Hand-over note after the visit to the aerial filming dealer

They equip roof surveyors and small film crews, and they want a small electric multirotor that carries an action camera on a mount which levels in roll and tilts. They expect to take 200 a year.

Camera and picture
- Payload 0.19 kg; the camera is about 60 x 42 x 30 mm and has its own battery.
- Levelling to 15° either way; tilt 20° up and 50° down; 150°/s on both axes.
- No part of the aircraft in a picture 60° wide and 40° high, camera level, flying forwards up to 20° nose-down.

Flight
- Hover for 0.16 h on the packs they own: 14.8 V, 4,000 mAh, 100 A, 150 x 46 x 31 mm, 400 g, with 5.5 mm bullet plugs.
- About 850 W at steady full throttle.
- Full thrust at least 1.5 times the weight.
- If one motor stops, it must still come down under control.
- If the radio link drops or the pack runs low, it must land by itself. No protection may cut the motors in the air.

Size and ground handling
- No more than 2.2 kg ready to fly.
- Within 900 x 900 mm with propellers turning, and 500 mm high, for their van racks.
- Landings at 1 m/s on hard ground; it must stand on a 10° slope.
- The camera mount must be free to move while the aircraft stands on a level floor.

Use and upkeep
- Dry days only.
- Set-up indoors from their bench supply, 12 to 16 V, 5 A, with an XT60 connector. The aircraft's bench plug must never be live while a pack is connected.
- Propellers and landing gear changed in the field with hand tools.

Processes and suppliers are open.

# The design

**What has to be lifted, and what happens when a motor stops**

I size for the limit of 2.2 kg, or 21.6 N. Full thrust must then be at least 32 N. The motor-out case decides the layout. A quadcopter has one rotor per corner, so a stopped motor leaves a corner with no lift.

A flat six-rotor craft survives, and with 230 mm propellers on a 250 mm radius it is only about 730 mm wide. But its front propellers reach some 300 mm ahead of the lens and 235 mm above it. At 20° nose-down their edge drops to about 18° above the picture's centre, inside the 20° allowed. It also needs six arms.

I take three arms with two rotors on each, one above and one below. The front arms stand 60° either side of straight ahead. At 20° nose-down the nearest blade edge stays about 34° to the side, outside the 30° half-width. With one motor dead, its partner must hold a third of the weight: 21.6 / 3 = 7.2 N against 8 N available. The price is thrust, because the lower rotors work in the upper ones' wash. I allow 22 % for that: 6 x 8 x 0.78 = 37 N.

**Rotor drives**

Each propeller is 230 mm across with about 120 mm pitch, and should give 8 N at 8,900 rpm. It takes about 0.12 N m steadily and up to 0.16 N m in peaks. A bought 750 rpm/V outrunner makes 0.0127 N m per ampere, so its 13 A peak gives 0.165 N m. Direct drive needs no gearbox. A 25 A speed controller covers the current.

Collet adapters clamp the propellers. Rotors that turn clockwise seen from their spinner get left-hand threads, so the nuts tighten themselves.

**Arms and hub**

The arms are 14 x 14 x 1 mm square tube in 6063-T6. Round tube would need saddles at the motors and hub, while square tube gives flats. Two rotors pull 16 N at 325 mm. At the outer root bolt, 66 mm out, that is 16 x 0.259 = 4.1 N m, or about 30 MPa through the drilled section. Trebled at the holes' edges it swings ±45 MPa, against about 70 MPa in fatigue. The two root bolts are 29 mm apart, so they carry about 150 N each. A sleeve round every through bolt stops the tube from being crushed.

The lower motor is screwed straight to the tube through access holes in the top wall. The upper motor takes its screws from beneath, so it stands on a milled cross mount.

Two 1.5 mm hub plates clamp the arms. The pack lies on a tray above, and the power deck hangs below on 23 mm posts.

**Plates for 200 aircraft a year**

Most of the structure is flat, so it is routed from phenolic laminate without tooling. Aluminium sheet has twice the density and would conduct under the live power board. Laminate bears only about 100 MPa in bending, which sets the thicknesses below.

Tubes are sawn, and spacers, collars and pins are turned. The propellers are moulded in glass-filled nylon, since a twisted aerofoil at 1,200 a year, half of each hand, repays two moulds.

**Landing gear that also carries the camera**

Two arched frames, whose centre plates measure 100 mm over their outer faces, are joined by four cross spacers, with a skid tube on each side. Four rubber dampers separate the gear from the power deck. Because the camera mount hangs from the gear, the same dampers keep rotor vibration from it.

A 1 m/s landing puts an estimated 77 N on each foot. In the deck, each damper sits 19 mm from its post: 77 x 19 over a 20 mm wide strip 2.5 mm thick, less its 3.2 mm hole, gives about 84 MPa. At 2 mm it would pass 100 MPa. The gear plate is 2 mm thick and estimated at 88 MPa. The legs are 4 mm thick so that they do not sway fore and aft.

**Levelling the camera**

The yoke turns in two flanged ball bearings between hangers on two 10 mm rails. A servo directly on the roll axis would carry the yoke's weight on its own output. Instead a micro servo in the yoke pushes through a 44 mm link against the front hanger, which gives 1.3 to 1 when level and about 2 to 1 at the ends.

Holding 0.3 kg, 80 mm below the axis, 20° off plumb takes 0.3 x 9.81 x 0.08 x sin 20° = 0.08 N m. The drive is rated at 0.13 N m. Speed falls to about 460 / 2.2 = 210°/s at the ends of roll.

For tilt, a second servo drives one side plate directly and a pin in an acetal bush carries the other. The camera's middle lies within 10 mm of the axis, so 0.19 kg needs 0.02 N m against 0.1 N m rated. Dowels set the yoke's halves so that both ends of this axis line up.

**Power and leads**

Full throttle draws about 58 A, and six motors at their peak draw 78 A. The pack gives 100 A. Its bullets feed 10 AWG leads to a heavy-copper distribution board. The motor supply has no fuse and the speed controllers have no low-voltage cut-off, since either could drop the aircraft. The flight controller watches the pack and the radio link, and lands on its barometer.

The bench inlet sits behind a fuse and a diode, so its pins are dead while a pack is in. A separate 5 V regulator feeds the servos.

Motor leads run under the arms in two ties. The inlet leads are tied to the deck, which keeps their pull off the solder pads.

**Building and servicing**

Arms come first: sleeves, lower motor, then upper motor on its mount. The camera mount is closed round its servos and slid onto the rails before the rear arch goes on. Then the deck, hub, gear, controller and tray are joined. Pack and camera are strapped on, and propellers go on last.

Four screws from outside free the gear, once the servo leads are unplugged and the regulator, which is taped to it, is peeled off. Each leg has two screws. A spinner nut with a cross hole for a bar frees each propeller.

**Check against the brief**

- Payload 0.19 kg: met by both servos' ratings.
- Tilt 30° up and 60° down: met.
- Roll 20° each way: to be tested. At one end the tilt servo passes the right-hand lower cross spacer by only 0.7 mm. Looped outside the servo, its lead would touch the spacer from about 14°, short of the 15° asked. So the lead runs up between the yoke's plates, tied to the inside of the front one, and passes the spacer by about 1.7 mm. If it rubs, roll must stop at 15°, where at least 5 mm is left.
- Speed, 210°/s at worst against 150°/s: met on the servo's rating.
- Clear picture: met for the stated frame. A lens set much wider will see propellers.
- Hover: to be tested. 22 A for 0.16 h uses 3.5 of 4.0 Ah, but I expect the low-pack warning a little after nine minutes, so the last half minute may fall beyond it. At 2.2 kg, 58 x (21.6 / 37)^1.5 = 26 A would use 4.1 Ah, a miss, so the craft must stay lighter.
- Their packs: met. The 78 A peak is within the pack's 100 A.
- 850 W: to be tested. Shaft power is 6 x 0.12 N m x 932 rad/s = 670 W, which fits at 79 % efficiency.
- Thrust, 1.7 times the weight at 2.2 kg: to be tested, as the wash loss is an allowance.
- One motor out: to be tested. At 2.2 kg only 0.8 N is left on that arm for steering, and almost none at 14.0 V, where thrust is about a tenth lower. It needs stronger rotors or less weight.
- Landing by itself: to be tested with the controller's settings.
- Motors not cut by protection: met on the supply, with no fuse and no low-voltage cut-off. Still to be ruled out in the air are heat and lost-signal cut-outs in the speed controllers, and disarming on a false touchdown. If the flight controller took its 5 V from one speed controller only, a failure of that supply would stop all six motors. So it takes 5 V from two, on different arms, each through its own diode on the controller's board.
- Mass, 1.85 kg estimated: to be weighed with 0.19 kg aboard, as the modelled camera is 0.10 kg.
- Size, 793 x 718 x 424 mm: met.
- 1 m/s landing: to be tested. The gear plate has little in reserve, and harder landings may break it. It should grow to 2.5 mm, for about 56 MPa.
- 10° slope: met by estimate. The feet reach 54 mm fore and aft under a centre of mass about 210 mm up, so it rocks at about 14°.
- Camera mount free on the ground: met by about 3.5 mm at 15°, but by only 1.6 mm at full roll, less any sag. Grass or gravel will touch it.
- Dry use: met. The motor bearings have shields only.
- Bench supply: open. Below 13.2 V the low-pack rule disarms the motors, so a bench setting is needed, and a second diode in case one fails shorted.
- Field changes: met.

Pulling the pack's bullets is the only power switch.

design.py (build123d, millimetres) builds the pieces and their assembly, and ends with product, the parts list, where each made piece names the folder of its shop programs. Its other words: bodies: what moves as one, the first standing still; joins: how the copies of a body hold; joints: a tree, each at 0 in the pose drawn; loops: pins that close a linkage; cables: drawn only; order: each copy with the way it comes from, and how far; show: about six seconds of the product at work; yearly: how many are made in a year; spec: the ratings, loads, sizes and flows of such a product; drives: what moves each axis; tools: tool points with their payload; balances: it walks, flies, swims or balances. Part 1 of 3:

FILE: design.py
"""Y6 camera multirotor: three arms, six coaxial outrunners, arched gear and a two-axis servo gimbal."""
import math

from build123d import *


# ---------------------------------------------------------------- sizes
THIN, THICK = 1.5, 2
LEG_T = 4
DECK_T, GEAR_PLATE_T = 2.5, THICK  # these two plates take the shock of a landing through the dampers
M2_CLEAR, M3_CLEAR, M4_CLEAR = 2.2, 3.2, 4.2
TAB_PLAY, RELIEF_R = 0.2, 0.8

# Arms
ARM_ANGLES = (210, 330, 90)  # left, right, rear
MOTOR_R, ARM_Z = 325, 241
ARM, ARM_WALL, ARM_ROOT, ARM_TIP = 14, 1, 22, 347
ROOT_BOLTS = (37, 66)
ACCESS_D, CLIP_ROOM_D = 6.5, 8
CRUSH_D, CRUSH_L, CRUSH_BORE = 6, ARM - ARM_WALL - 0.05, 3.3  # carries a through bolt's pull; it stands on the tube's floor, bonded in a hole of the top wall
CRUSH_HOLE = CRUSH_D + 0.1
MOUNT_T, MOUNT_BOLT, MOUNT_ARM_W, MOUNT_HUB_D, CSK_D = 2.5, 17, 8, 24, 6.72
INNER_TIE, OUTER_TIE, TIE_W, TIE_T = 113, 265, 4.8, 1.2

# Bought outrunner, z from its mounting face
MOTOR_D, BASE_H, TUBE_D, TUBE_TOP, TUBE_BORE = 27, 6.5, 9, 22, 5.5
MOTOR_HOLES = ((8, 0), (-8, 0), (0, 9.5), (0, -9.5))  # the 16 / 19 mm M3 motor pattern
VENT_R, VENT_W, VENT_H, VENT_ANGLES = 8.5, 6, 4, (45, 135, 225, 315)
SHAFT_D, BEARING_D, BEARING_W, SHIM_T = 3, 7, 3, 0.5  # 683 bearings
END_FLOAT = 0.1  # of the bell, as the motor's maker shims it
CAN_Z, CAN_L, CAN_BORE = 7, 15, 25.2
STATOR_D, STATOR_Z, STATOR_L, TEETH, POLES, AIR_GAP = 22, 8.8, 11, 12, 14, 0.3
CAP_Z, CAP_TOP, CAP_TOP_D, CAP_SPIGOT, CAP_RECESS_D = CAN_Z + CAN_L, 27.5, 17, 2, 23
CAP_FLOOR = TUBE_TOP + SHIM_T
CAP_VENT_R, CAP_VENT_D, CAP_VENTS = 8.8, 4, 6
GRUB_Z, GRUB_D, GRUB_SEAT_R, GRUB_SPOT_D = 25, 2.5, 7.5, 3
SHAFT_ENDS, CLIP_GROOVE_D, CLIP_T = (-2.2, 39), 2.3, 0.6  # DIN 6799 2.3

# Bought collet adapter, and propeller
COLLET_Z, COLLET_TOP, COLLET_DS, COLLET_CONE, COLLET_BORE_L = 28, 50.5, (7.4, 5.4), 7, 12
STUD_D, STUD_THREAD_Z, SLIT_W, SLIT_L = 5, 41, 0.6, 12.5  # the slit runs past the shaft's end
CONE_Z, CONE_DS = 28.7, (13.5, 14.5)
PROP_SEAT, PROP_HUB_D, PROP_HUB_H, PROP_D, PROP_BORE = 35.5, 13, 7.5, 230, 5.02  # the bore is reamed; each propeller is balanced on it by sanding the heavier blade
WASHER_D, WASHER_T = 13, 1.5
SPINNER_D, SPINNER_L, SPINNER_THREAD, SPINNER_DRILL, TOMMY_Z, TOMMY_D = 11.5, 17, 7.5, 9.5, 12.5, 2
PROP_Z = PROP_SEAT + PROP_HUB_H / 2
SPINNER_Z = PROP_SEAT + PROP_HUB_H + WASHER_T
TRAILING_EDGE = 0.3  # of a round-nosed section that is 12 % thick over the working span
FOIL = ((0.98, 0.28), (0.9, 0.59), (0.7, 0.89), (0.4, 1), (0, 0.92), (-0.5, 0.63), (-0.8, 0.32), (-1, 0))  # from the round nose back: place on the chord, share of the thickness
BLADE = (  # radius, width in plan, blade angle, thickness, camber, rise
    (4.5, 7.5, 18, 4.4, 0, 0), (14, 8.5, 23, 3.2, 0.2, 0.1), (24, 13, 28, 2.9, 0.5, 0.3), (36, 19, 24.5, 2.8, 0.8, 0.4),
    (50, 21.5, 19.5, 2.7, 0.9, 0.4), (65, 21, 16, 2.5, 0.9, 0.3), (80, 18.5, 13.5, 2.2, 0.8, 0.2), (94, 14.5, 11.5, 1.9, 0.6, 0.1),
    (106, 9.5, 10, 1.5, 0.3, 0), (PROP_D / 2, 3.5, 9.5, 1.1, 0.1, 0))
PROP_ANGLES = (-22, 54, -69, -34, -37, 86)  # left upper, left lower, right upper, right lower, rear upper, rear lower
CLOCKWISE = (0, 2, 5)  # seen from above
LEFT_HAND = [k for k in range(6) if (k in CLOCKWISE) != k % 2]  # these turn clockwise as seen from the spinner, so their M5 is left-handed and tightens itself

# Hub
HUB_HALF, HUB_FLAT, HUB_CORNER_R, HUB_HOLE_D = (63, 72), (34, 40), 8, 30
HUB_WINDOW_R, HUB_WINDOW, HUB_WINDOW_ANGLES = 38, (16, 26), (30, 150, 270)
LOWER_PLATE_Z, UPPER_PLATE_Z = ARM_Z - ARM / 2 - THIN, ARM_Z + ARM / 2
NUT_H, NYLOC_H, SPACER_D, SPACER_L, SPACER_THREAD = 2.4, 4, 5, 23, 10
DECK_TOP = LOWER_PLATE_Z - NYLOC_H - SPACER_L
DECK_POST_ANGLES = (210, 330, 30, 150)
DECK_OPENING, DECK_OPENING_Y = (37, 42), -11  # the inlet leads rise through it to the board
DECK_SLOT, DECK_SLOT_X = (36, 14), 46
TRAY_POST, TRAY_POST_D, TRAY_POST_L = (39, 38), 7, 35
TRAY_D, TRAY_Z = 126, UPPER_PLATE_Z + THIN + TRAY_POST_L
TRAY_WINDOWS = (((17, 3), (34, 3), (17, 24)), ((37, 8), (37, 27), (22, 27)), ((8, 34), (29, 34), (29, 44), (8, 54)))  # one quarter
TRAY_HOLE, TRAY_SLOT, TRAY_HOLE_D, TRAY_SLOT_L = (54, 14), (45, 14), 4, 8
PAD_T, PACK_PAD, CAMERA_PAD = 1, (100, 40), (56, 20)  # non-slip rubber under pack and camera
TRAY_TOP = TRAY_Z + THICK
PACK, PACK_X, PACK_NOSE, PACK_Z = (150, 46, 31), -2, 9, TRAY_TOP + PAD_T
STRAP_T, STRAP_SLOT_W, PACK_STRAP_W, CAMERA_STRAP_W = 1.5, 4, 25, 20
RECEIVER, RECEIVER_AT = (34, 22, 10), (11, 51.5)  # on the upper hub plate behind the controller, its pins to the left
ANTENNA_Y, ANTENNA_D, ANTENNA_L, ANTENNA_SOCKET_H, ANTENNA_STUD, ANTENNA_NUT_H = 54, 2, 135, 8, 8, 3.2
BOARD, BOARD_T, BOARD_HOLES, BOARD_R = 53, 1.6, 45, 3  # the 45 mm controller pattern
FC_PLATE_D, FOAM, FOAM_R = 72, (12, 12, 4), 27
FC_PLATE_Z = UPPER_PLATE_Z + THIN + FOAM[2]
FC_Z, PDB_Z = FC_PLATE_Z + THIN + NUT_H, DECK_TOP + NUT_H  # each board lies on four nuts that make studs of its screws
PIN_PITCH, PIN_HOLE_D, HEADER_X, HEADER_H, OUTPUTS, CHANNELS = 2.54, 1, 19, 2.5, 9, 6
INPUTS = CHANNELS + 1  # the first row reads the pack's voltage
USB_Y, USB_PEG, USB_PEG_D, USB_LEG, USB_LEG_SLOT = 2.7 - BOARD / 2, (2.5, 1.46), 0.85, (3.5, -1.24), (1.3, 0.6)  # USB Micro-B socket in the front edge
PLUG = (7.8, 2.5, 14)  # three-pin servo plug
ESC, ESC_FRONT, ESC_REAR_Y = (45, 24, 8), (31.5, -54), 58.5
ESC_PAD_PITCH, ESC_PAD_Y, ESC_PAD_HOLE = 4.4, 22, 1.6
# Pairs of pads, minus first
INLET_PADS, INLET_PAD_HOLE = ((-5, -12.5), (5, -12.5)), 3.6
BENCH_PADS, BENCH_PAD_HOLE = ((-16, -10.5), (-11.5, -10.5)), 2.2
OUTLET_PADS, REGULATOR_PADS, SENSE_PADS, SMALL_PAD_HOLE = ((12, -10.5), (16, -10.5)), ((-2, 13), (2, 13)), ((13, -5), (16, -5)), 1
POWER_D, BENCH_D, OUTLET_D = 5, 3.5, 1.8  # silicone leads of 10, 14 and 20 AWG
LEAD_DS, LEAD_TIE_Y = (BENCH_D, BENCH_D, POWER_D, POWER_D, OUTLET_D, OUTLET_D), -38.5  # side by side under the deck, where a tie takes their pull off the pads
LEAD_HALF = sum(LEAD_DS) / 2
LANES = [(sum(LEAD_DS[:k]) + d / 2 - LEAD_HALF, DECK_TOP - DECK_T - d / 2) for k, d in enumerate(LEAD_DS)]  # x, z

# Gear
DAMPER, DAMPER_D, DAMPER_H, DAMPER_STUD = (38, 33), 8, 10, 8
GEAR_PLATE, GEAR_WINDOW = (86, 118), (44, 70)
GEAR_PLATE_Z = DECK_TOP - DECK_T - DAMPER_H - GEAR_PLATE_T
ARCH_Y, ARCH_TOP, ARCH_SHOULDER, ARCH_TAB_W, ARCH_TAB_H = 50, 183, 26, 13, GEAR_PLATE_T + 3
GEAR_BLOCK, GEAR_SCREW_X, ARCH_SCREW_X = (2 * ARCH_SHOULDER, 6, 10), 6, 14  # an aluminium bar in the corner between the gear plate and each arch, as long as the arch's neck is wide
GEAR_BLOCK_Y, GEAR_BLOCK_Z = ARCH_Y - THICK - GEAR_BLOCK[1] / 2, GEAR_PLATE_Z - GEAR_BLOCK[2] / 2
OUTER_ARC, OUTER_R, INNER_ARC, INNER_R = (-53.5, 25), 200, (0, 23), 133
OUTER_RIM, INNER_RIM, TOP_RIM = 8, 10, 10.5
LEG_SCREWS, CROSS_SPACER_D = ((74, 156), (114, 112.5)), 7
LEG_END, CENTRE_END_ANGLE = ((73.5, 183), (57, 140)), 34  # the lapped ends
LEG_WINDOW_ENDS = (((90, 153), (80, 141)), ((100, 121), (109, 126)))
CENTRE_WINDOW_Z, CENTRE_WINDOW_XS = 145, (49, 68.5)
FOOT_X, FOOT_D, SKID_D, SKID_BORE, SKID_L = 139, 17, 6, 4, 200
STOPPER_D, STOPPER_L, STOPPER_BORE = 13, 5, 5.6
RAIL_X, RAIL_Z, RAIL_D, RAIL_BORE, RAIL_L, RAIL_BOSS_R = 30, 170, 10, 8, 116, 12  # 10 mm gimbal rails at 60 mm
GROMMET_HOLE, GROMMET_D, GROMMET_LIP = 13, 17, 2
COLLAR_D, COLLAR_L, COLLAR_BORE, SET_SCREW_L = 16, 9, RAIL_D + 0.1, 4  # one inside each arch traps the rail; the front ones and the P-clips trap the gimbal
CLIP_REACH, CLIP_WALL = 11, 1.5  # nylon P-clips
SHELF, SHELF_Y, CLIP_Y, CLIP_SCREW_X = (106, 28), 22, 13, RAIL_X - CLIP_REACH
SHELF_SLOT, SHELF_SLOT_X = (22, 4), 45  # for an accessory's strap
SHELF_TOP = RAIL_Z - RAIL_D / 2 - CLIP_WALL
REGULATOR, REGULATOR_Y = (40, 16, 7), 27

# Gimbal; the yoke's sizes run from the roll axis, the tray's from the tilt axis
ROLL_Z, YOKE_Y, ROLL_RANGE, TILT_RANGE = 126, -14.5, [-20, 20], [-30, 60]
YOKE_IN, YOKE_OUT = SPACER_L / 2, SPACER_L / 2 + THICK
HANGER_GAP, STEM_W, STEM_FILLET, HANGER_SPACER = 37, 25, 13, (12, 50)
EYE, EYE_D, EYE_HOLE = (33.5, 26), 7, 3
ROLL_BEARING, ROLL_FLANGE = (5, 10, 4), (11.6, 0.8)  # MF105
AXLE_D, AXLE_SPIGOT_D = 8, 6.5
BAR, BAR_SLOT, BAR_SCREW_X = (74, 19), (16, 25), 28.5
DOWEL_D, DOWELS = 2, ((24, -6.3), (34.4, 2))  # they set each half on its bar, so that both ends of the tilt axis lie in line
YOKE_X, YOKE_TOP, YOKE_UNDER, YOKE_ROOT = (78, 97.5), 4.5, -16, 20
YOKE_KNEE, YOKE_ELBOW = (57, 53), (-14, -28)  # where the top and the underside turn down, and reach the leg
LEFT_LEG, RIGHT_LEG = -52, -98
LEFT_SPACERS = ((-54, -6), (-88.25, -30))
SERVO, SERVO_OFFSET, SERVO_BELOW = (23, 12.2, 22), 5.5, 18  # micro servo, 28 mm between its lug holes
LUG_L, LUG_T, LUG_PITCH, SPLINE_D = 32.2, 2.3, 28, 4.8
OUTPUT_GEAR = (9, 2.5)  # holds the output in its case
HORN_Z, HORN_FACE, HORN_T, HORN_ARMS, HORN_SCREW_R = 8.5, 13, 1.5, (20.5, 10), 7
ROLL_SERVO, HORN_ANGLE = (43.3, -6.5), 7
HORN_R = 18  # the link sits in the horn's last hole, for the full 20 degrees each way
ANCHOR, ANCHOR_SPACER_L = (16.5, 34), 4
BALL_D, BALL_L, SOCKET_L, SOCKET_THREAD = 4.8, 6, 14, 7
LOCK_SCREW = (ROLL_SERVO[0] + SERVO_OFFSET - LUG_PITCH / 2, ROLL_SERVO[1])
HORN_BALL = (ROLL_SERVO[0] - HORN_R * math.cos(math.radians(HORN_ANGLE)), ROLL_SERVO[1] - HORN_R * math.sin(math.radians(HORN_ANGLE)))
LINK_Y, LINK_L = YOKE_Y - YOKE_IN - HORN_FACE - BALL_L / 2, math.dist(HORN_BALL, ANCHOR)
ROD_L = round(LINK_L - 2 * (SOCKET_L - SOCKET_THREAD + 1.5))
TILT_DROP, TILT_SERVO_X = 72, 82
TILT_Y, TILT_Z = YOKE_Y, ROLL_Z - TILT_DROP
SERVO_POST, POST_THREAD = (8, 6), 7  # the tilt servo stands upright, its lugs screwed to two posts between the frames
POST_PITCH = SERVO[0] + SERVO_POST[1] + 2 * TAB_PLAY
POST_HOLE_Y = (POST_PITCH - LUG_PITCH) / 2
SERVO_POSTS = [(TILT_SERVO_X + LUG_T + SERVO_POST[0] / 2, SERVO_OFFSET - TILT_DROP + side * POST_PITCH / 2) for side in (1, -1)]
TILT_LEAD = (94, -36, 1.5)  # where the tilt servo's lead is tied to the yoke's front plate, and its height off that plate
IDLER_XS, IDLER_TOP, IDLER_BOTTOM, IDLER_TAB = (-95, -83), -32, -91, (-40, 12)
BUSH_D, BUSH_SPIGOT_D, BUSH_PROUD, BUSH_BORE = 9, 6, 0.5, 4
PIN_HEAD, PIN_D, PIN_THREAD_L, PIN_FLOAT = (7, 3), 3.9, 10, 1
CRADLE_X, CRADLE_W, CRADLE_TOP = (-74, TILT_SERVO_X - HORN_FACE - THIN), 56, -26
CRADLE_CORNER = (16, 11)  # cut off, so that the tray clears the ground at full roll and any tilt
CRADLE_TAB_Y, CRADLE_TAB_W, CRADLE_TAB_L = 8, 8, 3.5
CRADLE_SLOTS = ((114, 3, [(0, -20), (0, 20)]), (9, 3, [(42, -7), (42, 7)]), (24, 6.5, [(-44, 0)]))  # length, width, places; the last takes a 1/4-20 camera screw
UPRIGHT_R, UPRIGHT_WAIST, UPRIGHT_TOP = 32, -8, 29  # round about the tilt axis below the waist
CAMERA, CAMERA_X, LENS, CAMERA_STRAP_X = (60, 24, 42), -5, (14.5, 24), -12.5
DISPLAY, DISPLAY_AT = (12, 15, 1.5), (-19, 28)
LENS_BARREL = (14, 8)  # in the camera's body


# ---------------------------------------------------------------- shared features
def polar(r, angle):
    return r * math.cos(math.radians(angle)), r * math.sin(math.radians(angle))


def corners(x, y):
    return [(-x, -y), (x, -y), (x, y), (-x, y)]


def both_sides(points):
    return [(side * x, y) for side in (-1, 1) for x, y in points]


def near(shape, *points):
    """The corners of a sketch that lie nearest to the given points."""
    return [shape.vertices().sort_by_distance((*p, 0))[0] for p in points]


def section(outside, inside=None):
    """Half the section of a round piece, from (r, z) rows that rise along the axis; a third number is the arc that leads to that row."""
    rows = [*outside, *reversed(inside or [(0, outside[0][1]), (0, outside[-1][1])]), outside[0][:2]]
    with BuildSketch(Plane.XZ) as half:
        with BuildLine():
            for a, b in zip(rows, rows[1:]):
                if len(b) == 3:
                    RadiusArc(a[:2], b[:2], -b[2])
                elif math.dist(a[:2], b) > 1e-6:
                    Line(a[:2], b)
        make_face()
    return half.sketch


def rod(d, z0, z1, edge=0.3):
    """Rows of a plain diameter with both edges broken."""
    return [(d / 2 - edge, z0), (d / 2, z0 + edge), (d / 2, z1 - edge), (d / 2 - edge, z1)]


def bore(d, z0, z1, edge=0.2):
    return rod(d, z0, z1, edge) if not edge else [(d / 2 + edge, z0), (d / 2, z0 + edge), (d / 2, z1 - edge), (d / 2 + edge, z1)]


def blind_thread(d, pitch, z, depth, drilled, way=1):
    """Rows of a blind tapped hole from its mouth at z, with the tap drill's point."""
    core = (d - pitch) / 2
    return [(r, z + way * h) for r, h in ((d / 2, 0), (d / 2, depth), (core, depth), (core, drilled), (0, drilled + 0.6 * core))]


def tapped_ends(d, pitch, z0, z1, depth):
    return blind_thread(d, pitch, z0, depth, depth + 3 * pitch) + blind_thread(d, pitch, z1, depth, depth + 3 * pitch, -1)[::-1]


def holes(d, points):
    with Locations(*points):
        Circle(d / 2, mode=Mode.SUBTRACT)


def slots(length, width, points, angle=0):
    with Locations(*points):
        SlotOverall(length, width, rotation=angle, mode=Mode.SUBTRACT)


def tab_slots(tab, thickness, points, angle=0):
    """Round-ended slots that take a square tab."""
    slots(tab + thickness - 0.3, thickness + TAB_PLAY, points, angle)


def plate(sketch, thickness):
    with BuildPart() as part:
        extrude(sketch, thickness, dir=(0, 0, 1))
    return part.part


def round_piece(outside, inside=None):
    with BuildPart() as part:
        revolve(section(outside, inside), Axis.Z)
    return part.part


def block(size, radius, z=0):
    """A sleeved or cased unit that stands on z."""
    with BuildPart() as part:
        with Locations((0, 0, z + size[2] / 2)):
            Box(*size)
        fillet(part.edges(), radius)
    return part.part


ON_FLOOR = (Align.CENTER, Align.CENTER, Align.MIN)
HANGING = (Align.CENTER, Align.CENTER, Align.MAX)

# ---------------------------------------------------------------- arm and rotor drive
ARM_THROUGH_HOLES = (*ROOT_BOLTS, MOTOR_R - MOUNT_BOLT, MOTOR_R + MOUNT_BOLT)
ARM_MOTOR_HOLES = tuple(MOTOR_R + x for x, y in MOTOR_HOLES[:2])


def make_arm():
    with BuildPart() as arm:
        with BuildSketch(Plane.YZ.offset(ARM_ROOT)):
            Rectangle(ARM, ARM)
            Rectangle(ARM - 2 * ARM_WALL, ARM - 2 * ARM_WALL, mode=Mode.SUBTRACT)
        extrude(amount=ARM_TIP - ARM_ROOT)
        with Locations(*[(x, 0) for x in ARM_THROUGH_HOLES + ARM_MOTOR_HOLES]):
            Hole(M3_CLEAR / 2)
        with Locations(*[(x, 0) for x in ARM_THROUGH_HOLES]):
            Cylinder(CRUSH_HOLE / 2, ARM, align=ON_FLOOR, mode=Mode.SUBTRACT)
        with Locations(*[(x, 0) for x in ARM_MOTOR_HOLES]):  # the driver reaches the lower motor's screws
            Cylinder(ACCESS_D / 2, ARM, align=ON_FLOOR, mode=Mode.SUBTRACT)
        with Locations((MOTOR_R, 0)):
            Cylinder(CLIP_ROOM_D / 2, ARM, align=HANGING, mode=Mode.SUBTRACT)
    return arm.part


def make_crush_sleeve():
    return round_piece(rod(CRUSH_D, 0, CRUSH_L), bore(CRUSH_BORE, 0, CRUSH_L, 0.3))


MOUNT_HOLES = [polar(MOUNT_BOLT, a) for a in (0, 90, 180, 270)]


def make_cross_mount():
    with BuildPart() as mount:
        with BuildSketch() as cross:
            Circle(MOUNT_HUB_D / 2)
            for angle in (0, 90):
                SlotCenterToCenter(2 * MOUNT_BOLT, MOUNT_ARM_W, rotation=angle)
            fillet([v for v in cross.vertices() if abs(Vector(v).length - MOUNT_HUB_D / 2) < 0.01], 3)
            holes(CLIP_ROOM_D, [(0, 0)])
            holes(M3_CLEAR, MOUNT_HOLES)
        extrude(amount=MOUNT_T)
        with Locations(*[(*p, MOUNT_T) for p in MOTOR_HOLES]):
            CounterSinkHole(M3_CLEAR / 2, CSK_D / 2, counter_sink_angle=90)
    return mount.part


BASE_OUTSIDE = [(MOTOR_D / 2 - 1.5, 0), (MOTOR_D / 2, 2), (MOTOR_D / 2, BASE_H - 0.3), (MOTOR_D / 2 - 0.3, BASE_H), (TUBE_D / 2 + 0.8, BASE_H),
                (TUBE_D / 2 + 0.8, STATOR_Z), (TUBE_D / 2, STATOR_Z), (TUBE_D / 2, TUBE_TOP - 0.3), (TUBE_D / 2 - 0.3, TUBE_TOP)]
BASE_INSIDE = [(BEARING_D / 2 + 0.2, 0), (BEARING_D / 2, 0.2), (BEARING_D / 2, BEARING_W), (TUBE_BORE / 2, BEARING_W),
               (TUBE_BORE / 2, TUBE_TOP - BEARING_W), (BEARING_D / 2, TUBE_TOP - BEARING_W), (BEARING_D / 2, TUBE_TOP - 0.2), (BEARING_D / 2 + 0.2, TUBE_TOP)]


def make_motor_base():
    with BuildPart() as base:
        revolve(section(BASE_OUTSIDE, BASE_INSIDE), Axis.Z)
        with BuildSketch():
            with PolarLocations(VENT_R + MOTOR_D / 4, len(VENT_ANGLES), VENT_ANGLES[0]):
                SlotCenterToCenter(MOTOR_D / 2, VENT_W)
        extrude(amount=VENT_H, mode=Mode.SUBTRACT)
        with PolarLocations(VENT_R, len(VENT_ANGLES), VENT_ANGLES[0]):
            Hole(VENT_W / 2)
        with Locations(*MOTOR_HOLES):
            Hole(3 / 2)  # M3
    return base.part


CAP_OUTSIDE = [(CAN_BORE / 2 - 0.3, CAP_Z - CAP_SPIGOT), (CAN_BORE / 2, CAP_Z - CAP_SPIGOT + 0.3), (CAN_BORE / 2, CAP_Z),
               (MOTOR_D / 2, CAP_Z), (MOTOR_D / 2, CAP_Z + 0.8), (CAP_TOP_D / 2, CAP_TOP)]
CAP_INSIDE = [(CAP_RECESS_D / 2, CAP_Z - CAP_SPIGOT), (CAP_RECESS_D / 2, CAP_FLOOR), (SHAFT_D / 2, CAP_FLOOR), (SHAFT_D / 2, CAP_TOP)]
CAP_VENT_POINTS = [polar(CAP_VENT_R, (k + 0.5) * 360 / CAP_VENTS) for k in range(CAP_VENTS)]


def make_motor_cap():
    with BuildPart() as cap:
        revolve(section(CAP_OUTSIDE, CAP_INSIDE), Axis.Z)
        with Locations(*[(*p, CAP_Z) for p in CAP_VENT_POINTS]):
            Hole(CAP_VENT_D / 2)
        for d, start in ((GRUB_D, 0), (GRUB_SPOT_D, GRUB_SEAT_R)):
            with BuildSketch(Plane.YZ.offset(start)):
                with Locations((0, GRUB_Z)):
                    Circle(d / 2)
            extrude(amount=MOTOR_D / 2, mode=Mode.SUBTRACT)
    return cap.part


CAN_OUTSIDE, CAN_INSIDE = rod(MOTOR_D, CAN_Z, CAP_Z, 0.15), [(CAN_BORE / 2, CAN_Z), *bore(CAN_BORE, CAN_Z, CAP_Z)[2:]]


def make_motor_can():
    return round_piece(CAN_OUTSIDE, CAN_INSIDE)


CLIP_GROOVE = (-SHIM_T - END_FLOAT - CLIP_T - 0.05, -SHIM_T - END_FLOAT)


def make_motor_shaft():
    with BuildPart() as shaft:
        revolve(section(rod(SHAFT_D, *SHAFT_ENDS)), Axis.Z)
        with BuildSketch(Plane.XY.offset(CLIP_GROOVE[0])):
            Circle(SHAFT_D)
            Circle(CLIP_GROOVE_D / 2, mode=Mode.SUBTRACT)
        extrude(amount=CLIP_GROOVE[1] - CLIP_GROOVE[0], mode=Mode.SUBTRACT)
    return shaft.part


def tooth_sketch(width, r0, r1):
    with BuildSketch() as teeth:
        with PolarLocations((r0 + r1) / 2, TEETH, 15):
            Rectangle(r1 - r0, width)
    return teeth.sketch


def make_stator_core():
    with BuildPart() as core:
        with BuildSketch():
            Circle(STATOR_D / 2)
            Circle(STATOR_D / 2 - 0.9, mode=Mode.SUBTRACT)
            with PolarLocations(STATOR_D / 2, TEETH):
                Rectangle(3, 1.3, mode=Mode.SUBTRACT)
            add(tooth_sketch(1.5, TUBE_D / 2, STATOR_D / 2 - 0.5))
            Circle(TUBE_D / 2 + 1.4)
            Circle(TUBE_D / 2 + 0.02, mode=Mode.SUBTRACT)
        extrude(amount=STATOR_L)
    return core.part


def make_stator_winding():
    end_turns, r0, r1 = 1.6, 6.5, 9.7
    with BuildPart() as coils:
        with Locations((0, 0, -end_turns)):
            add(plate(tooth_sketch(3.3, r0, r1), STATOR_L + 2 * end_turns))
        extrude(tooth_sketch(1.5, r0 - 1, r1 + 1), STATOR_L, dir=(0, 0, 1), mode=Mode.SUBTRACT)
        with BuildSketch(Plane.XY.offset(-end_turns - 0.3)):  # the phases' cross connections
            Circle(VENT_R + 0.8)
            Circle(VENT_R - 0.8, mode=Mode.SUBTRACT)
        extrude(amount=1)
        with Locations((*polar(VENT_R, VENT_ANGLES[1]), -end_turns)):  # their ends, led out through one vent
            Cylinder(2.2, STATOR_Z - end_turns - 0.3, align=HANGING)
    return coils.part


def make_magnet_set():
    outer = CAN_BORE / 2 - 0.02
    with BuildPart() as magnets:
        with BuildSketch():
            Circle(outer)
            Circle(STATOR_D / 2 + AIR_GAP, mode=Mode.SUBTRACT)
            with PolarLocations(outer - 1.3, POLES):
                Rectangle(2, 1.1, mode=Mode.SUBTRACT)
        extrude(amount=STATOR_L)
    return magnets.part


def cone_r(z):
    """The collet's taper."""
    return (COLLET_DS[0] + (COLLET_DS[1] - COLLET_DS[0]) * (z - COLLET_Z) / COLLET_CONE) / 2


COLLET_OUTSIDE = [(cone_r(COLLET_Z), COLLET_Z), (cone_r(COLLET_Z + COLLET_CONE), COLLET_Z + COLLET_CONE), (STUD_D / 2, COLLET_Z + COLLET_CONE),
                  (STUD_D / 2, COLLET_TOP - 0.6), (STUD_D / 2 - 0.6, COLLET_TOP)]
COLLET_BORE = SHAFT_D + 0.01  # it slides on by hand, and the drive cone closes it
COLLET_INSIDE = [(COLLET_BORE / 2 + 0.3, COLLET_Z), (COLLET_BORE / 2, COLLET_Z + 0.3), (COLLET_BORE / 2, COLLET_Z + COLLET_BORE_L), (0, COLLET_Z + COLLET_BORE_L + 0.9), (0, COLLET_TOP)]


def make_collet():
    with BuildPart() as collet:
        revolve(section(COLLET_OUTSIDE, COLLET_INSIDE), Axis.Z)
        with Locations((0, 0, COLLET_Z)):
            Box(2 * COLLET_DS[0], SLIT_W, SLIT_L, align=ON_FLOOR, mode=Mode.SUBTRACT)
    return collet.part


CONE_OUTSIDE = [(CONE_DS[0] / 2, CONE_Z), (CONE_DS[1] / 2, PROP_SEAT - 0.3), (CONE_DS[1] / 2 - 0.3, PROP_SEAT)]
CONE_INSIDE = [(cone_r(CONE_Z), CONE_Z), (cone_r(COLLET_Z + COLLET_CONE), COLLET_Z + COLLET_CONE), (COLLET_DS[1] / 2, PROP_SEAT)]


def make_drive_cone():
    return round_piece(CONE_OUTSIDE, CONE_INSIDE)


WASHER_OUTSIDE, WASHER_BORE = rod(WASHER_D, 0, WASHER_T), 5.2


def make_prop_washer():
    return round_piece(WASHER_OUTSIDE, bore(WASHER_BORE, 0, WASHER_T, 0))


SPINNER_OUTSIDE = [(SPINNER_D / 2 - 0.3, 0), (SPINNER_D / 2, 0.3), (SPINNER_D / 2, 4), (3.4, 14.6, 28), (0, SPINNER_L, 3.7)]


def make_spinner():
    with BuildPart() as spinner:
        revolve(section(SPINNER_OUTSIDE, blind_thread(STUD_D, 0.8, 0, SPINNER_THREAD, SPINNER_DRILL) + [(0, SPINNER_L)]), Axis.Z)
        with Locations(Plane.YZ * Pos(0, TOMMY_Z)):
            Hole(TOMMY_D / 2)
    return spinner.part


def camber_line(row, u, hand):
    """(y, z) of the blade's middle surface; u runs from -1 at the trailing edge to 1 at the leading edge."""
    r, width, angle, thick, camber, rise = row
    return hand * u * width / 2, rise + u * width / 2 * math.tan(math.radians(angle)) + camber * (0.5 - u * u)


def blade_section(row, hand):
    """An aerofoil: one curve from the trailing edge over the back, round the nose and home along the face."""
    back, face = ([Vector(camber_line(row, u, hand)) + (0, side * (share * row[3] + (1 - share) * TRAILING_EDGE * (1 - u) / 2) / 2) for u, share in FOIL] for side in (1, -1))
    steps = [math.sqrt(1 - u) for u, share in FOIL]
    with BuildSketch(Plane.YZ.offset(row[0])) as foil:
        with BuildLine():
            add(Edge.make_spline([*reversed(back), Vector(camber_line(row, 1, hand)), *face], parameters=[*(-s for s in reversed(steps)), 0, *steps]))
            Line(back[-1], face[-1])
        make_face()
    return foil.sketch


def propeller(hand, bore_d=PROP_BORE):
    with BuildPart() as blade:
        loft([blade_section(row, hand) for row in BLADE])
    with BuildPart() as prop:
        revolve(section([(PROP_HUB_D / 2 - 0.1, -PROP_HUB_H / 2), (PROP_HUB_D / 2, 0), (PROP_HUB_D / 2 - 0.1, PROP_HUB_H / 2)]), Axis.Z)
        with PolarLocations(0, 2):
            add(blade.part)
        if bore_d:
            Hole(bore_d / 2)
    return prop.part


def make_propeller_ccw():
    return propeller(1)


def make_propeller_cw():
    return propeller(-1)


# ---------------------------------------------------------------- hub
DECK_POSTS = [polar(ROOT_BOLTS[1], a) for a in DECK_POST_ANGLES]
BOARD_SCREWS = corners(BOARD_HOLES / 2, BOARD_HOLES / 2)


def hub_outline():
    (x, y), (flat_x, flat_y) = HUB_HALF, HUB_FLAT
    with BuildSketch() as outline:
        Polygon((x, -flat_y), (x, flat_y), (flat_x, y), (-flat_x, y), (-x, flat_y), (-x, -flat_y), (-flat_x, -y), (flat_x, -y), align=None)
        fillet(outline.vertices(), HUB_CORNER_R)
    return outline.sketch


def make_hub_plate():
    with BuildSketch() as hub:
        add(hub_outline())
        holes(HUB_HOLE_D, [(0, 0)])
        with PolarLocations(HUB_WINDOW_R, len(HUB_WINDOW_ANGLES), HUB_WINDOW_ANGLES[0]):
            RectangleRounded(*HUB_WINDOW, 6, mode=Mode.SUBTRACT)
        holes(M3_CLEAR, [polar(r, a) for a in ARM_ANGLES for r in ROOT_BOLTS] + DECK_POSTS[2:] + corners(*TRAY_POST))
    return plate(hub.sketch, THIN)


def make_power_deck():
    with BuildSketch() as deck:
        add(hub_outline())
        with Locations((0, DECK_OPENING_Y)):
            RectangleRounded(*DECK_OPENING, 4, mode=Mode.SUBTRACT)
        slots(TIE_W + 2.2, 2, both_sides([(LEAD_HALF + 1, LEAD_TIE_Y)]), 90)
        slots(*DECK_SLOT, both_sides([(DECK_SLOT_X, 0)]), 90)
        holes(M3_CLEAR, DECK_POSTS + BOARD_SCREWS + corners(*DAMPER))
    return plate(deck.sketch, DECK_T)


def make_controller_plate():
    with BuildSketch() as disc:
        Circle(FC_PLATE_D / 2)
        holes(HUB_HOLE_D, [(0, 0)])
        holes(M3_CLEAR, BOARD_SCREWS)
    return plate(disc.sketch, THIN)


def make_battery_tray():
    with BuildSketch() as window:
        for points in TRAY_WINDOWS:
            Polygon(*points, align=None)
        fillet(window.vertices(), 2)
        mirror(about=Plane.YZ)
        mirror(about=Plane.XZ)
    with BuildSketch() as tray:
        Circle(TRAY_D / 2)
        add(window.sketch, mode=Mode.SUBTRACT)
        holes(TRAY_HOLE_D, corners(*TRAY_HOLE))
        slots(TRAY_SLOT_L, TRAY_HOLE_D, corners(*TRAY_SLOT))
        slots(PACK_STRAP_W + STRAP_SLOT_W, STRAP_SLOT_W, [(0, side * (PACK[1] + STRAP_SLOT_W) / 2) for side in (-1, 1)])
        holes(M3_CLEAR, corners(*TRAY_POST))
        holes(M4_CLEAR, [(0, ANTENNA_Y)])
    return plate(tray.sketch, THICK)


def spacer_rows(d, length, thread=3, pitch=0.5):
    return rod(d, 0, length), tapped_ends(thread, pitch, 0, length, SPACER_THREAD)


def make_spacer():
    core, top = (3 - 0.5) / 2, SPACER_L - SPACER_THREAD  # M3, drilled through
    return round_piece(rod(SPACER_D, 0, SPACER_L), [(1.5, 0), (1.5, SPACER_THREAD), (core, SPACER_THREAD), (core, top), (1.5, top), (1.5, SPACER_L)])


ANTENNA_SOCKET_OUTSIDE = [(1.5, -ANTENNA_STUD), (2, 0.5 - ANTENNA_STUD), (2, 0), (4, 0), (4, 2), (2.5, ANTENNA_SOCKET_H)]  # M4
ANTENNA_SOCKET_BORE, ANTENNA_RUN_OUT = ANTENNA_D - 0.1, 1.2


def make_antenna_socket():
    return round_piece(ANTENNA_SOCKET_OUTSIDE, bore(ANTENNA_SOCKET_BORE, -ANTENNA_STUD, ANTENNA_SOCKET_H, 0))


def header_pins(count):
    return [((col - 1) * PIN_PITCH, (row - (count - 1) / 2) * PIN_PITCH) for row in range(count) for col in range(3)]


FRONT_PADS = [((k - 3.5) * ESC_PAD_PITCH, -ESC_PAD_Y) for k in range(8)]
REAR_PADS = [((k - 1.5) * ESC_PAD_PITCH, ESC_PAD_Y) for k in range(4)]


def make_flight_controller():
    with BuildSketch() as board:
        RectangleRounded(BOARD, BOARD, BOARD_R)
        holes(M3_CLEAR, BOARD_SCREWS)
        holes(PIN_HOLE_D, [(x + side * HEADER_X, y) for side, count in ((1, OUTPUTS), (-1, INPUTS)) for x, y in header_pins(count)])
        with Locations((0, USB_Y)):
            holes(USB_PEG_D, both_sides([USB_PEG]))
            slots(*USB_LEG_SLOT, both_sides([USB_LEG]), 90)
    return plate(board.sketch, BOARD_T)


def make_distribution_board():
    with BuildSketch() as board:
        RectangleRounded(BOARD, BOARD, BOARD_R)
        holes(M3_CLEAR, BOARD_SCREWS)
        holes(GROMMET_HOLE, [(0, 0)])
        holes(ESC_PAD_HOLE, FRONT_PADS + REAR_PADS)
        holes(INLET_PAD_HOLE, INLET_PADS)
        holes(BENCH_PAD_HOLE, BENCH_PADS)
        holes(SMALL_PAD_HOLE, OUTLET_PADS + REGULATOR_PADS + SENSE_PADS)
    return plate(board.sketch, BOARD_T)


# ---------------------------------------------------------------- gear
def half_plane(a, b):
    """All that lies to the left of the line from a to b."""
    a, way = Vector(a), (Vector(b) - Vector(a)).normalized() * 400
    left = Vector(-way.Y, way.X)
    with BuildSketch() as side:
        Polygon(a - way, a + way, a + way + left, a - way + left, align=None)
    return side.sketch


def arch_band(outer_rim, inner_rim):
    """The right half of the arch between its two arcs, less a rim on each."""
    with BuildSketch() as band:
        with Locations(Location(OUTER_ARC, 180)):
            Circle(OUTER_R - outer_rim)
        with Locations(Location(INNER_ARC, 180)):
            Circle(INNER_R + inner_rim, mode=Mode.SUBTRACT)
        with Locations((0, FOOT_D / 2)):
            Rectangle(OUTER_R, ARCH_TOP - FOOT_D / 2, align=Align.MIN, mode=Mode.INTERSECT)
    return band.sketch


def leg_window():
    with BuildSketch() as window:
        add(arch_band(OUTER_RIM, INNER_RIM))
        for end in LEG_WINDOW_ENDS:
            add(half_plane(*end), mode=Mode.INTERSECT)
        fillet(window.vertices(), 2.5)
    return window.sketch


def make_arch_leg():
    with BuildSketch() as leg:
        add(arch_band(0, 0))
        add(half_plane(*LEG_END), mode=Mode.INTERSECT)
        with Locations(Location((FOOT_X, FOOT_D / 2), 90)):
            Circle(FOOT_D / 2)
        fillet([v for v in leg.vertices() if FOOT_D / 2 < v.Y < FOOT_D], 12)
        add(leg_window(), mode=Mode.SUBTRACT)
        holes(M4_CLEAR, LEG_SCREWS)
        holes(SKID_D + 0.2, [(FOOT_X, FOOT_D / 2)])
    return plate(leg.sketch, LEG_T)


ARCH_TAB_X = ARCH_SHOULDER - ARCH_TAB_W / 2


def make_arch_centre():
    with BuildSketch() as window:
        low, high = CENTRE_WINDOW_Z, ARCH_TOP - TOP_RIM
        Polygon((RAIL_X, low), (CENTRE_WINDOW_XS[0], low), (CENTRE_WINDOW_XS[1], high), (RAIL_X, high), align=None)
        add(arch_band(0, INNER_RIM), mode=Mode.INTERSECT)
        holes(2 * RAIL_BOSS_R, [(RAIL_X, RAIL_Z)])
        fillet(window.vertices(), 1.5)
    with BuildSketch() as centre:
        add(arch_band(0, 0))
        add(half_plane(INNER_ARC, Vector(INNER_ARC) + polar(INNER_R, CENTRE_END_ANGLE)), mode=Mode.INTERSECT)
        with Locations((0, ARCH_TOP)):
            Rectangle(ARCH_SHOULDER, GEAR_PLATE_Z - ARCH_TOP, align=Align.MIN)
        with Locations((ARCH_TAB_X, GEAR_PLATE_Z + ARCH_TAB_H / 2)):
            Rectangle(ARCH_TAB_W, ARCH_TAB_H)
        fillet(near(centre, (ARCH_SHOULDER, ARCH_TOP)), 6)
        holes(2 * RELIEF_R, [(ARCH_SHOULDER - ARCH_TAB_W - RELIEF_R, GEAR_PLATE_Z)])
        add(window.sketch, mode=Mode.SUBTRACT)
        add(leg_window(), mode=Mode.SUBTRACT)
        holes(M4_CLEAR, LEG_SCREWS)
        holes(GROMMET_HOLE, [(RAIL_X, RAIL_Z)])
        holes(M3_CLEAR, [(ARCH_SCREW_X, GEAR_BLOCK_Z)])
        mirror(about=Plane.YZ)
    return plate(centre.sketch, THICK)


ARCH_PLANE = ARCH_Y - THICK / 2


def make_gear_plate():
    with BuildSketch() as top:
        RectangleRounded(*GEAR_PLATE, 5)
        RectangleRounded(*GEAR_WINDOW, 8, mode=Mode.SUBTRACT)
        tab_slots(ARCH_TAB_W, THICK, corners(ARCH_TAB_X, ARCH_PLANE))
        holes(M3_CLEAR, corners(*DAMPER) + corners(GEAR_SCREW_X, GEAR_BLOCK_Y))
    return plate(top.sketch, GEAR_PLATE_T)


def make_gear_block():
    with BuildPart() as bar:
        Box(*GEAR_BLOCK)
        with Locations(*both_sides([(GEAR_SCREW_X, 0)])):
            Hole(3 / 2)  # M3
        with Locations(*[Plane.XZ * Pos(p) for p in both_sides([(ARCH_SCREW_X, 0)])]):
            Hole(3 / 2)  # M3
    return bar.part


CROSS_SPACER_L = 2 * (ARCH_Y - THICK)


def make_cross_spacer():
    return round_piece(*spacer_rows(CROSS_SPACER_D, CROSS_SPACER_L, 4, 0.7))


def tube(d, inside, length):
    with BuildPart() as part:
        with BuildSketch():
            Circle(d / 2)
            Circle(inside / 2, mode=Mode.SUBTRACT)
        extrude(amount=length / 2, both=True)
    return part.part


def make_skid():
    return tube(SKID_D, SKID_BORE, SKID_L)


def make_rail():
    return tube(RAIL_D, RAIL_BORE, RAIL_L)


def make_rail_collar():
    with BuildPart() as collar:
        revolve(section(rod(COLLAR_D, 0, COLLAR_L), bore(COLLAR_BORE, 0, COLLAR_L, 0.3)), Axis.Z)
        with BuildSketch(Plane.YZ):
            with Locations((0, COLLAR_L / 2)):
                Circle(3 / 2)  # M3
        extrude(amount=COLLAR_D, mode=Mode.SUBTRACT)
    return collar.part


STOPPER_OUTSIDE = [(STOPPER_D / 2, 0), (STOPPER_D / 2 - 0.1, STOPPER_L - 2), (STOPPER_D / 2 - 2.1, STOPPER_L, 2)]


def make_skid_stopper():
    return round_piece(STOPPER_OUTSIDE, bore(STOPPER_BORE, 0, STOPPER_L, 0))


def make_shelf():
    with BuildSketch() as shelf:
        RectangleRounded(*SHELF, 4)
        slots(*SHELF_SLOT, both_sides([(SHELF_SLOT_X, 0)]), 90)
        holes(M3_CLEAR, both_sides([(CLIP_SCREW_X, CLIP_Y - SHELF_Y)]))
    return plate(shelf.sketch, THIN)


# ---------------------------------------------------------------- gimbal
def hanger_outline():
    rails = RAIL_Z - ROLL_Z
    with BuildSketch() as hanger:
        with Locations((0, rails)):
            SlotCenterToCenter(2 * RAIL_X, 2 * RAIL_BOSS_R)
        Rectangle(STEM_W, rails, align=(Align.CENTER, Align.MIN))
        Circle(STEM_W / 2)
        fillet(near(hanger, *both_sides([(STEM_W / 2, rails - RAIL_BOSS_R)])), STEM_FILLET)
        holes(GROMMET_HOLE, both_sides([(RAIL_X, rails)]))
        holes(M3_CLEAR, both_sides([HANGER_SPACER]))
        holes(ROLL_BEARING[1] + 0.1, [(0, 0)])  # the bearing is bonded in
    return hanger.sketch


def make_front_hanger():
    with BuildSketch() as hanger:
        add(hanger_outline())
        holes(M2_CLEAR, [ANCHOR])
    return plate(hanger.sketch, THICK)


def make_rear_hanger():
    with BuildSketch() as hanger:
        add(hanger_outline())
        with Locations((EYE[0], EYE[1] + EYE_D / 2)):  # an eye to tie leads to
            SlotCenterToCenter(EYE_D, EYE_D, rotation=90)
        holes(EYE_HOLE, [EYE])
    return plate(hanger.sketch, THICK)


def make_hanger_spacer():
    return round_piece(*spacer_rows(SPACER_D, HANGER_GAP))


AXLE_SHOULDER = HANGER_GAP / 2 - ROLL_FLANGE[1]
AXLE_END = AXLE_SHOULDER + ROLL_BEARING[2] - 0.1
AXLE_FIT, AXLE_JOURNAL = AXLE_SPIGOT_D - 0.03, ROLL_BEARING[0] - 0.01
AXLE_HALF = [(AXLE_D / 2, YOKE_OUT), (AXLE_FIT / 2, YOKE_OUT), (AXLE_FIT / 2, AXLE_SHOULDER - 0.2), (AXLE_FIT / 2 - 0.2, AXLE_SHOULDER),
             (AXLE_JOURNAL / 2, AXLE_SHOULDER), (AXLE_JOURNAL / 2, AXLE_END - 0.3), (AXLE_JOURNAL / 2 - 0.3, AXLE_END)]


def make_roll_axle():
    return round_piece([(r, -z) for r, z in reversed(AXLE_HALF)] + AXLE_HALF, tapped_ends(3, 0.5, -AXLE_END, AXLE_END, SPACER_THREAD))


def make_yoke_bar():
    with BuildSketch() as bar:
        RectangleRounded(*BAR, 1)
        holes(AXLE_SPIGOT_D, [(0, 0)])
        slots(BAR_SLOT[1] - BAR_SLOT[0], M3_CLEAR, both_sides([(sum(BAR_SLOT) / 2, 0)]))
        holes(M3_CLEAR, both_sides([(BAR_SCREW_X, 0)]))
        holes(M2_CLEAR, both_sides([LOCK_SCREW]))
        holes(DOWEL_D, both_sides(DOWELS))
    return plate(bar.sketch, THICK)


def yoke_outline(side, bottom):
    inner, outer = YOKE_X
    leg = [(inner, YOKE_ELBOW[1]), (inner, bottom), (outer, bottom), (outer, YOKE_ELBOW[0])]
    root = [(YOKE_ROOT + 5, YOKE_TOP), (YOKE_ROOT + 5, -2), (YOKE_ROOT, -7), (YOKE_ROOT, YOKE_UNDER + 3), (YOKE_ROOT + 3, YOKE_UNDER)]
    with BuildSketch() as half:
        Polygon(*[(side * x, z) for x, z in (*root, (YOKE_KNEE[1], YOKE_UNDER), *leg, (YOKE_KNEE[0], YOKE_TOP))][::side], align=None)
        fillet(near(half, *[(side * x, z) for x, z in leg]), 4)
        holes(M3_CLEAR, [(side * BAR_SCREW_X, 0)])
        holes(M2_CLEAR, [(side * LOCK_SCREW[0], LOCK_SCREW[1])])
        holes(DOWEL_D, [(side * x, z) for x, z in DOWELS])
    return half.sketch


def make_yoke_left():
    with BuildSketch() as half:
        add(yoke_outline(-1, LEFT_LEG))
        holes(M3_CLEAR, LEFT_SPACERS)
        tab_slots(IDLER_TAB[1], THIN, [(x + THIN / 2, IDLER_TAB[0]) for x in IDLER_XS], 90)
    return plate(half.sketch, THICK)


def make_yoke_right():
    window = (SERVO[0] + TAB_PLAY, SERVO[1] + TAB_PLAY)
    with BuildSketch() as half:
        add(yoke_outline(1, RIGHT_LEG))
        holes(M3_CLEAR, SERVO_POSTS)
        with Locations((ROLL_SERVO[0] + SERVO_OFFSET, ROLL_SERVO[1])):
            RectangleRounded(*window, 1.1, mode=Mode.SUBTRACT)
            holes(M2_CLEAR, [(LUG_PITCH / 2, 0)])
    return plate(half.sketch, THICK)


def make_servo_post():
    with BuildPart() as post:
        Box(*SERVO_POST, SPACER_L, align=ON_FLOOR)
        for z, inward in ((0, 1), (SPACER_L, -1)):
            revolve(section(blind_thread(3, 0.5, z, POST_THREAD, POST_THREAD + 1.5, inward)), Axis.Z, mode=Mode.SUBTRACT)
        with Locations(Plane.YZ * Pos(POST_HOLE_Y, SPACER_L / 2)):
            Hole(2 / 2)  # M2
    return post.part

def make_idler_plate():
    with BuildSketch() as idler:
        with Locations((0, (IDLER_TOP + IDLER_BOTTOM) / 2)):
            Rectangle(SPACER_L, IDLER_TOP - IDLER_BOTTOM)
        fillet(idler.vertices().group_by(Axis.Y)[0], 9)
        with Locations((0, IDLER_TAB[0])):
            Rectangle(2 * YOKE_OUT, IDLER_TAB[1])
            holes(2 * RELIEF_R, corners(YOKE_IN, IDLER_TAB[1] / 2 + RELIEF_R))
        holes(BUSH_SPIGOT_D, [(0, -TILT_DROP)])
    return plate(idler.sketch, THIN)


BUSH_BODY = IDLER_XS[1] - IDLER_XS[0] - THIN
BUSH_END = BUSH_BODY / 2 + THIN + BUSH_PROUD
BUSH_HALF = [(BUSH_D / 2, BUSH_BODY / 2), (BUSH_SPIGOT_D / 2 + 0.03, BUSH_BODY / 2), (BUSH_SPIGOT_D / 2 + 0.03, BUSH_END - 0.3), (BUSH_SPIGOT_D / 2 - 0.27, BUSH_END)]


def make_tilt_bush():
    return round_piece([(r, -z) for r, z in reversed(BUSH_HALF)] + BUSH_HALF, bore(BUSH_BORE, -BUSH_END, BUSH_END, 0))


PIN_X = IDLER_XS[0] - BUSH_PROUD - PIN_FLOAT
PIN_RELIEF, PIN_SLOT = (2.3, 1.2), (1, 1.2)  # diameter and width; width and depth
PIN_JOURNAL = CRADLE_X[0] - THIN - NUT_H - PIN_RELIEF[1] - 0.3 - PIN_X  # both nuts sit on full thread and set the end float
PIN_END = PIN_JOURNAL + PIN_THREAD_L
PIN_OUTSIDE = [*rod(PIN_HEAD[0], -PIN_HEAD[1], 0), (PIN_D / 2, 0), (PIN_D / 2, PIN_JOURNAL), (1.5, PIN_JOURNAL), (1.5, PIN_END - 0.4), (1.1, PIN_END)]


def make_tilt_pin():
    with BuildPart() as pin:
        revolve(section(PIN_OUTSIDE), Axis.Z)
        with BuildSketch(Plane.XY.offset(PIN_JOURNAL)):
            Circle(PIN_D)
            Circle(PIN_RELIEF[0] / 2, mode=Mode.SUBTRACT)
        extrude(amount=PIN_RELIEF[1], mode=Mode.SUBTRACT)
        with Locations((0, 0, -PIN_HEAD[1])):
            Box(2 * PIN_HEAD[0], *PIN_SLOT, align=ON_FLOOR, mode=Mode.SUBTRACT)
    return pin.part


CRADLE_MID = CRADLE_TOP - THIN / 2


def upright_outline():
    half = CRADLE_W / 2
    with BuildSketch() as upright:
        Polygon((-half, -CRADLE_W), (half, -CRADLE_W), (half, UPRIGHT_WAIST), (4, UPRIGHT_TOP), (-4, UPRIGHT_TOP), (-half, UPRIGHT_WAIST), align=None)
        Circle(UPRIGHT_R, mode=Mode.INTERSECT)
        fillet(upright.vertices(), 4)
        tab_slots(CRADLE_TAB_W, THIN, both_sides([(CRADLE_TAB_Y, CRADLE_MID)]))
    return upright.sketch


def make_left_upright():
    with BuildSketch() as upright:
        add(upright_outline())
        holes(M3_CLEAR, [(0, 0)])
    return plate(upright.sketch, THIN)


def make_right_upright():
    with BuildSketch() as upright:
        add(upright_outline())
        holes(5, [(0, 0)])  # room for the horn's screw
        holes(M2_CLEAR, [(0, -HORN_SCREW_R), (0, HORN_SCREW_R)])
    return plate(upright.sketch, THIN)


def make_camera_tray():
    length = CRADLE_X[1] - CRADLE_X[0]
    with BuildSketch() as tray:
        (x, y), (along, across) = (length / 2, CRADLE_W / 2), CRADLE_CORNER
        Polygon((x, across - y), (x, y - across), (x - along, y), (along - x, y), (-x, y - across), (-x, across - y), (along - x, -y), (x - along, -y), align=None)
        with Locations((0, -CRADLE_TAB_Y), (0, CRADLE_TAB_Y)):
            Rectangle(length + 2 * CRADLE_TAB_L, CRADLE_TAB_W)
            holes(2 * RELIEF_R, corners(length / 2, CRADLE_TAB_W / 2 + RELIEF_R))
        for slot in CRADLE_SLOTS:
            slots(*slot)
    return plate(tray.sketch, THIN)


def make_pushrod():
    with BuildPart() as pushrod:
        Cylinder(2 / 2, ROD_L)  # M2 at both ends
    return pushrod.part


# ---------------------------------------------------------------- bought parts
def screw(d, length, head, drive):
    """head: its rows above the bearing face; drive: "cross" or the key's size."""
    tip, top = 0.12 * d, head[-1][1]
    with BuildPart() as part:
        revolve(section([(d / 2 - tip, -length), (d / 2, tip - length), (d / 2, head[0][1]), *head]), Axis.Z)
        with BuildSketch(Plane.XY.offset(top)):
            if drive == "cross":
                Rectangle(0.9 * d, 0.22 * d)
                Rectangle(0.22 * d, 0.9 * d)
            else:
                RegularPolygon(drive / 2, 6, major_radius=False)
        extrude(amount=-0.35 * d, mode=Mode.SUBTRACT)
    return part.part


def pan_screw(d, length):
    across, high = {2: (4, 1.6), 3: (5.6, 2.4), 4: (8, 3.1)}[d]
    return screw(d, length, [(across / 2, 0), (across / 2, 0.45 * high), (0.29 * across, high)], "cross")


def button_screw(length):
    return screw(3, length, [(2.85, 0), (2.85, 0.25), (2.6, 0.66), (1.25, 1.65)], 2)


def cap_screw(length):
    return screw(3, length, [(2.75, 0), (2.75, 2.7), (2.5, 3)], 2.5)


def countersunk_screw(length):
    return screw(3, length, [(1.5, (3 - CSK_D) / 2), (CSK_D / 2, 0)], 2)


def grub_screw(d, length, key):
    return screw(d, length, [(d / 2, 0)], key)


def make_dowel():
    return round_piece(rod(DOWEL_D, 0, 2 * THICK, 0.2))


def nut(d, flats, high, collar=0):
    with BuildPart() as part:
        with BuildSketch():
            RegularPolygon(flats / 2, 6, major_radius=False)
        extrude(amount=high)
        if collar:
            revolve(section([(flats / 2 - 0.15, high), (flats / 2 - 0.55, high + collar)]), Axis.Z)
        Hole(d / 2)
    return part.part


def ring(inside, outside, high):
    return round_piece(bore(outside, 0, high, 0), bore(inside, 0, high, 0))


def make_e_clip():
    with BuildSketch() as clip:
        Circle(3)
        holes(CLIP_GROOVE_D, [(0, 0)])
        Polygon((0, -0.97), (0.6, -0.97), (3, -1.3), (3, 1.3), (0.6, 0.97), (0, 0.97), align=None, mode=Mode.SUBTRACT)
    return plate(clip.sketch, CLIP_T)


def outer_ring(shield, race, d, width, flange=None):
    outside = [(flange[0] / 2, 0), (flange[0] / 2, flange[1]), (d / 2, flange[1]), (d / 2, width)] if flange else bore(d, 0, width, 0)
    return round_piece(outside, [(race / 2, 0), (race / 2, 0.3), (shield / 2, 0.3), (shield / 2, width - 0.3), (race / 2, width - 0.3), (race / 2, width)])


def make_tray_post():
    return round_piece(*spacer_rows(TRAY_POST_D, TRAY_POST_L))


def make_damper():
    return round_piece([(1.5, -DAMPER_STUD), (1.5, 0), (DAMPER_D / 2, 0), (DAMPER_D / 2, DAMPER_H), (1.5, DAMPER_H), (1.5, DAMPER_H + DAMPER_STUD)])


def make_grommet():
    lip, waist, half = GROMMET_D / 2, GROMMET_HOLE / 2, THICK / 2
    outside = [(lip - 1, -half - GROMMET_LIP), (lip, -half - 1), (lip, -half), (waist, -half), (waist, half), (lip, half), (lip, half + 1), (lip - 1, half + GROMMET_LIP)]
    return round_piece(outside, bore(RAIL_D - 0.2, -half - GROMMET_LIP, half + GROMMET_LIP, 0))


def make_p_clip():
    d = RAIL_D
    with BuildPart() as clip:
        with BuildSketch(Plane.XZ):
            Circle(d / 2 + CLIP_WALL)
            with Locations((0, -d / 2 - CLIP_WALL)):
                Rectangle(CLIP_REACH + 4.5, 2 * CLIP_WALL, align=Align.MIN)
            Circle(d / 2, mode=Mode.SUBTRACT)
        extrude(amount=5, both=True)
        with Locations((CLIP_REACH, 0)):
            Hole(M3_CLEAR / 2)
    return clip.part


def make_servo_case():
    length, width, high = SERVO
    with BuildPart() as case:
        with BuildSketch(Plane.XY.offset(-SERVO_BELOW)):
            with Locations((SERVO_OFFSET, 0)):
                RectangleRounded(length, width, 1.2)
        extrude(amount=high)
        with BuildSketch():
            with Locations((SERVO_OFFSET, 0)):
                Rectangle(LUG_L, width)
                holes(M2_CLEAR, both_sides([(LUG_PITCH / 2, 0)]))
        extrude(amount=-LUG_T)
        with BuildSketch():  # the gear train's cover
            Circle(5.8)
            with Locations((6.3, 0)):
                Circle(2.7)
        extrude(amount=HORN_Z - 0.5)
        Cylinder(SPLINE_D / 2 + 0.05, HORN_Z, align=ON_FLOOR, mode=Mode.SUBTRACT)
        Cylinder(OUTPUT_GEAR[0] / 2 + 0.2, OUTPUT_GEAR[1] + 0.05, align=ON_FLOOR, mode=Mode.SUBTRACT)
    return case.part


SPLINE_TOP = HORN_FACE - HORN_T


def make_servo_output():
    gear, top = OUTPUT_GEAR[0] / 2, OUTPUT_GEAR[1]
    return round_piece([(gear, 0.05), (gear, top), (SPLINE_D / 2, top), *rod(SPLINE_D, top, SPLINE_TOP, 0.2)[2:]], [(0, 0.05), (0, SPLINE_TOP - 6), (1, SPLINE_TOP - 6), (1, SPLINE_TOP)])


def make_servo_horn():
    with BuildPart() as horn:
        with BuildSketch(Plane.XY.offset(SPLINE_TOP)):
            SlotOverall(2 * HORN_ARMS[0], 4.8)
            SlotOverall(2 * HORN_ARMS[1], 4.8, rotation=90)
            holes(2, [(-HORN_R, 0), (0, -HORN_SCREW_R), (0, HORN_SCREW_R)])
            holes(1, both_sides([(x, 0) for x in (8, 10.5, 13, 15.5)]) + [(HORN_R, 0)] + [(0, side * y) for side in (-1, 1) for y in (4.6, 9)])
        extrude(amount=HORN_T)
        revolve(section(bore(7, HORN_Z, HORN_FACE, 0)), Axis.Z)
        Cylinder(SPLINE_D / 2 - 0.02, SPLINE_TOP, align=ON_FLOOR, mode=Mode.SUBTRACT)
        Hole(M2_CLEAR / 2)
    return horn.part


def make_link_ball():
    with BuildPart() as ball:
        Sphere(BALL_D / 2)
        Cylinder(1.6, BALL_L)
        Hole(1.02)
    return ball.part


def make_link_socket():
    with BuildPart() as socket:
        Cylinder(3.8, 2.8)
        revolve(Plane.YZ * section([(1.35, 2), (2, 5), (1.8, SOCKET_L)], [(0, 2), (0, SOCKET_L - SOCKET_THREAD), (1, SOCKET_L - SOCKET_THREAD), (1, SOCKET_L)]), Axis.X)
        Sphere(BALL_D / 2 + 0.04, mode=Mode.SUBTRACT)
    return socket.part
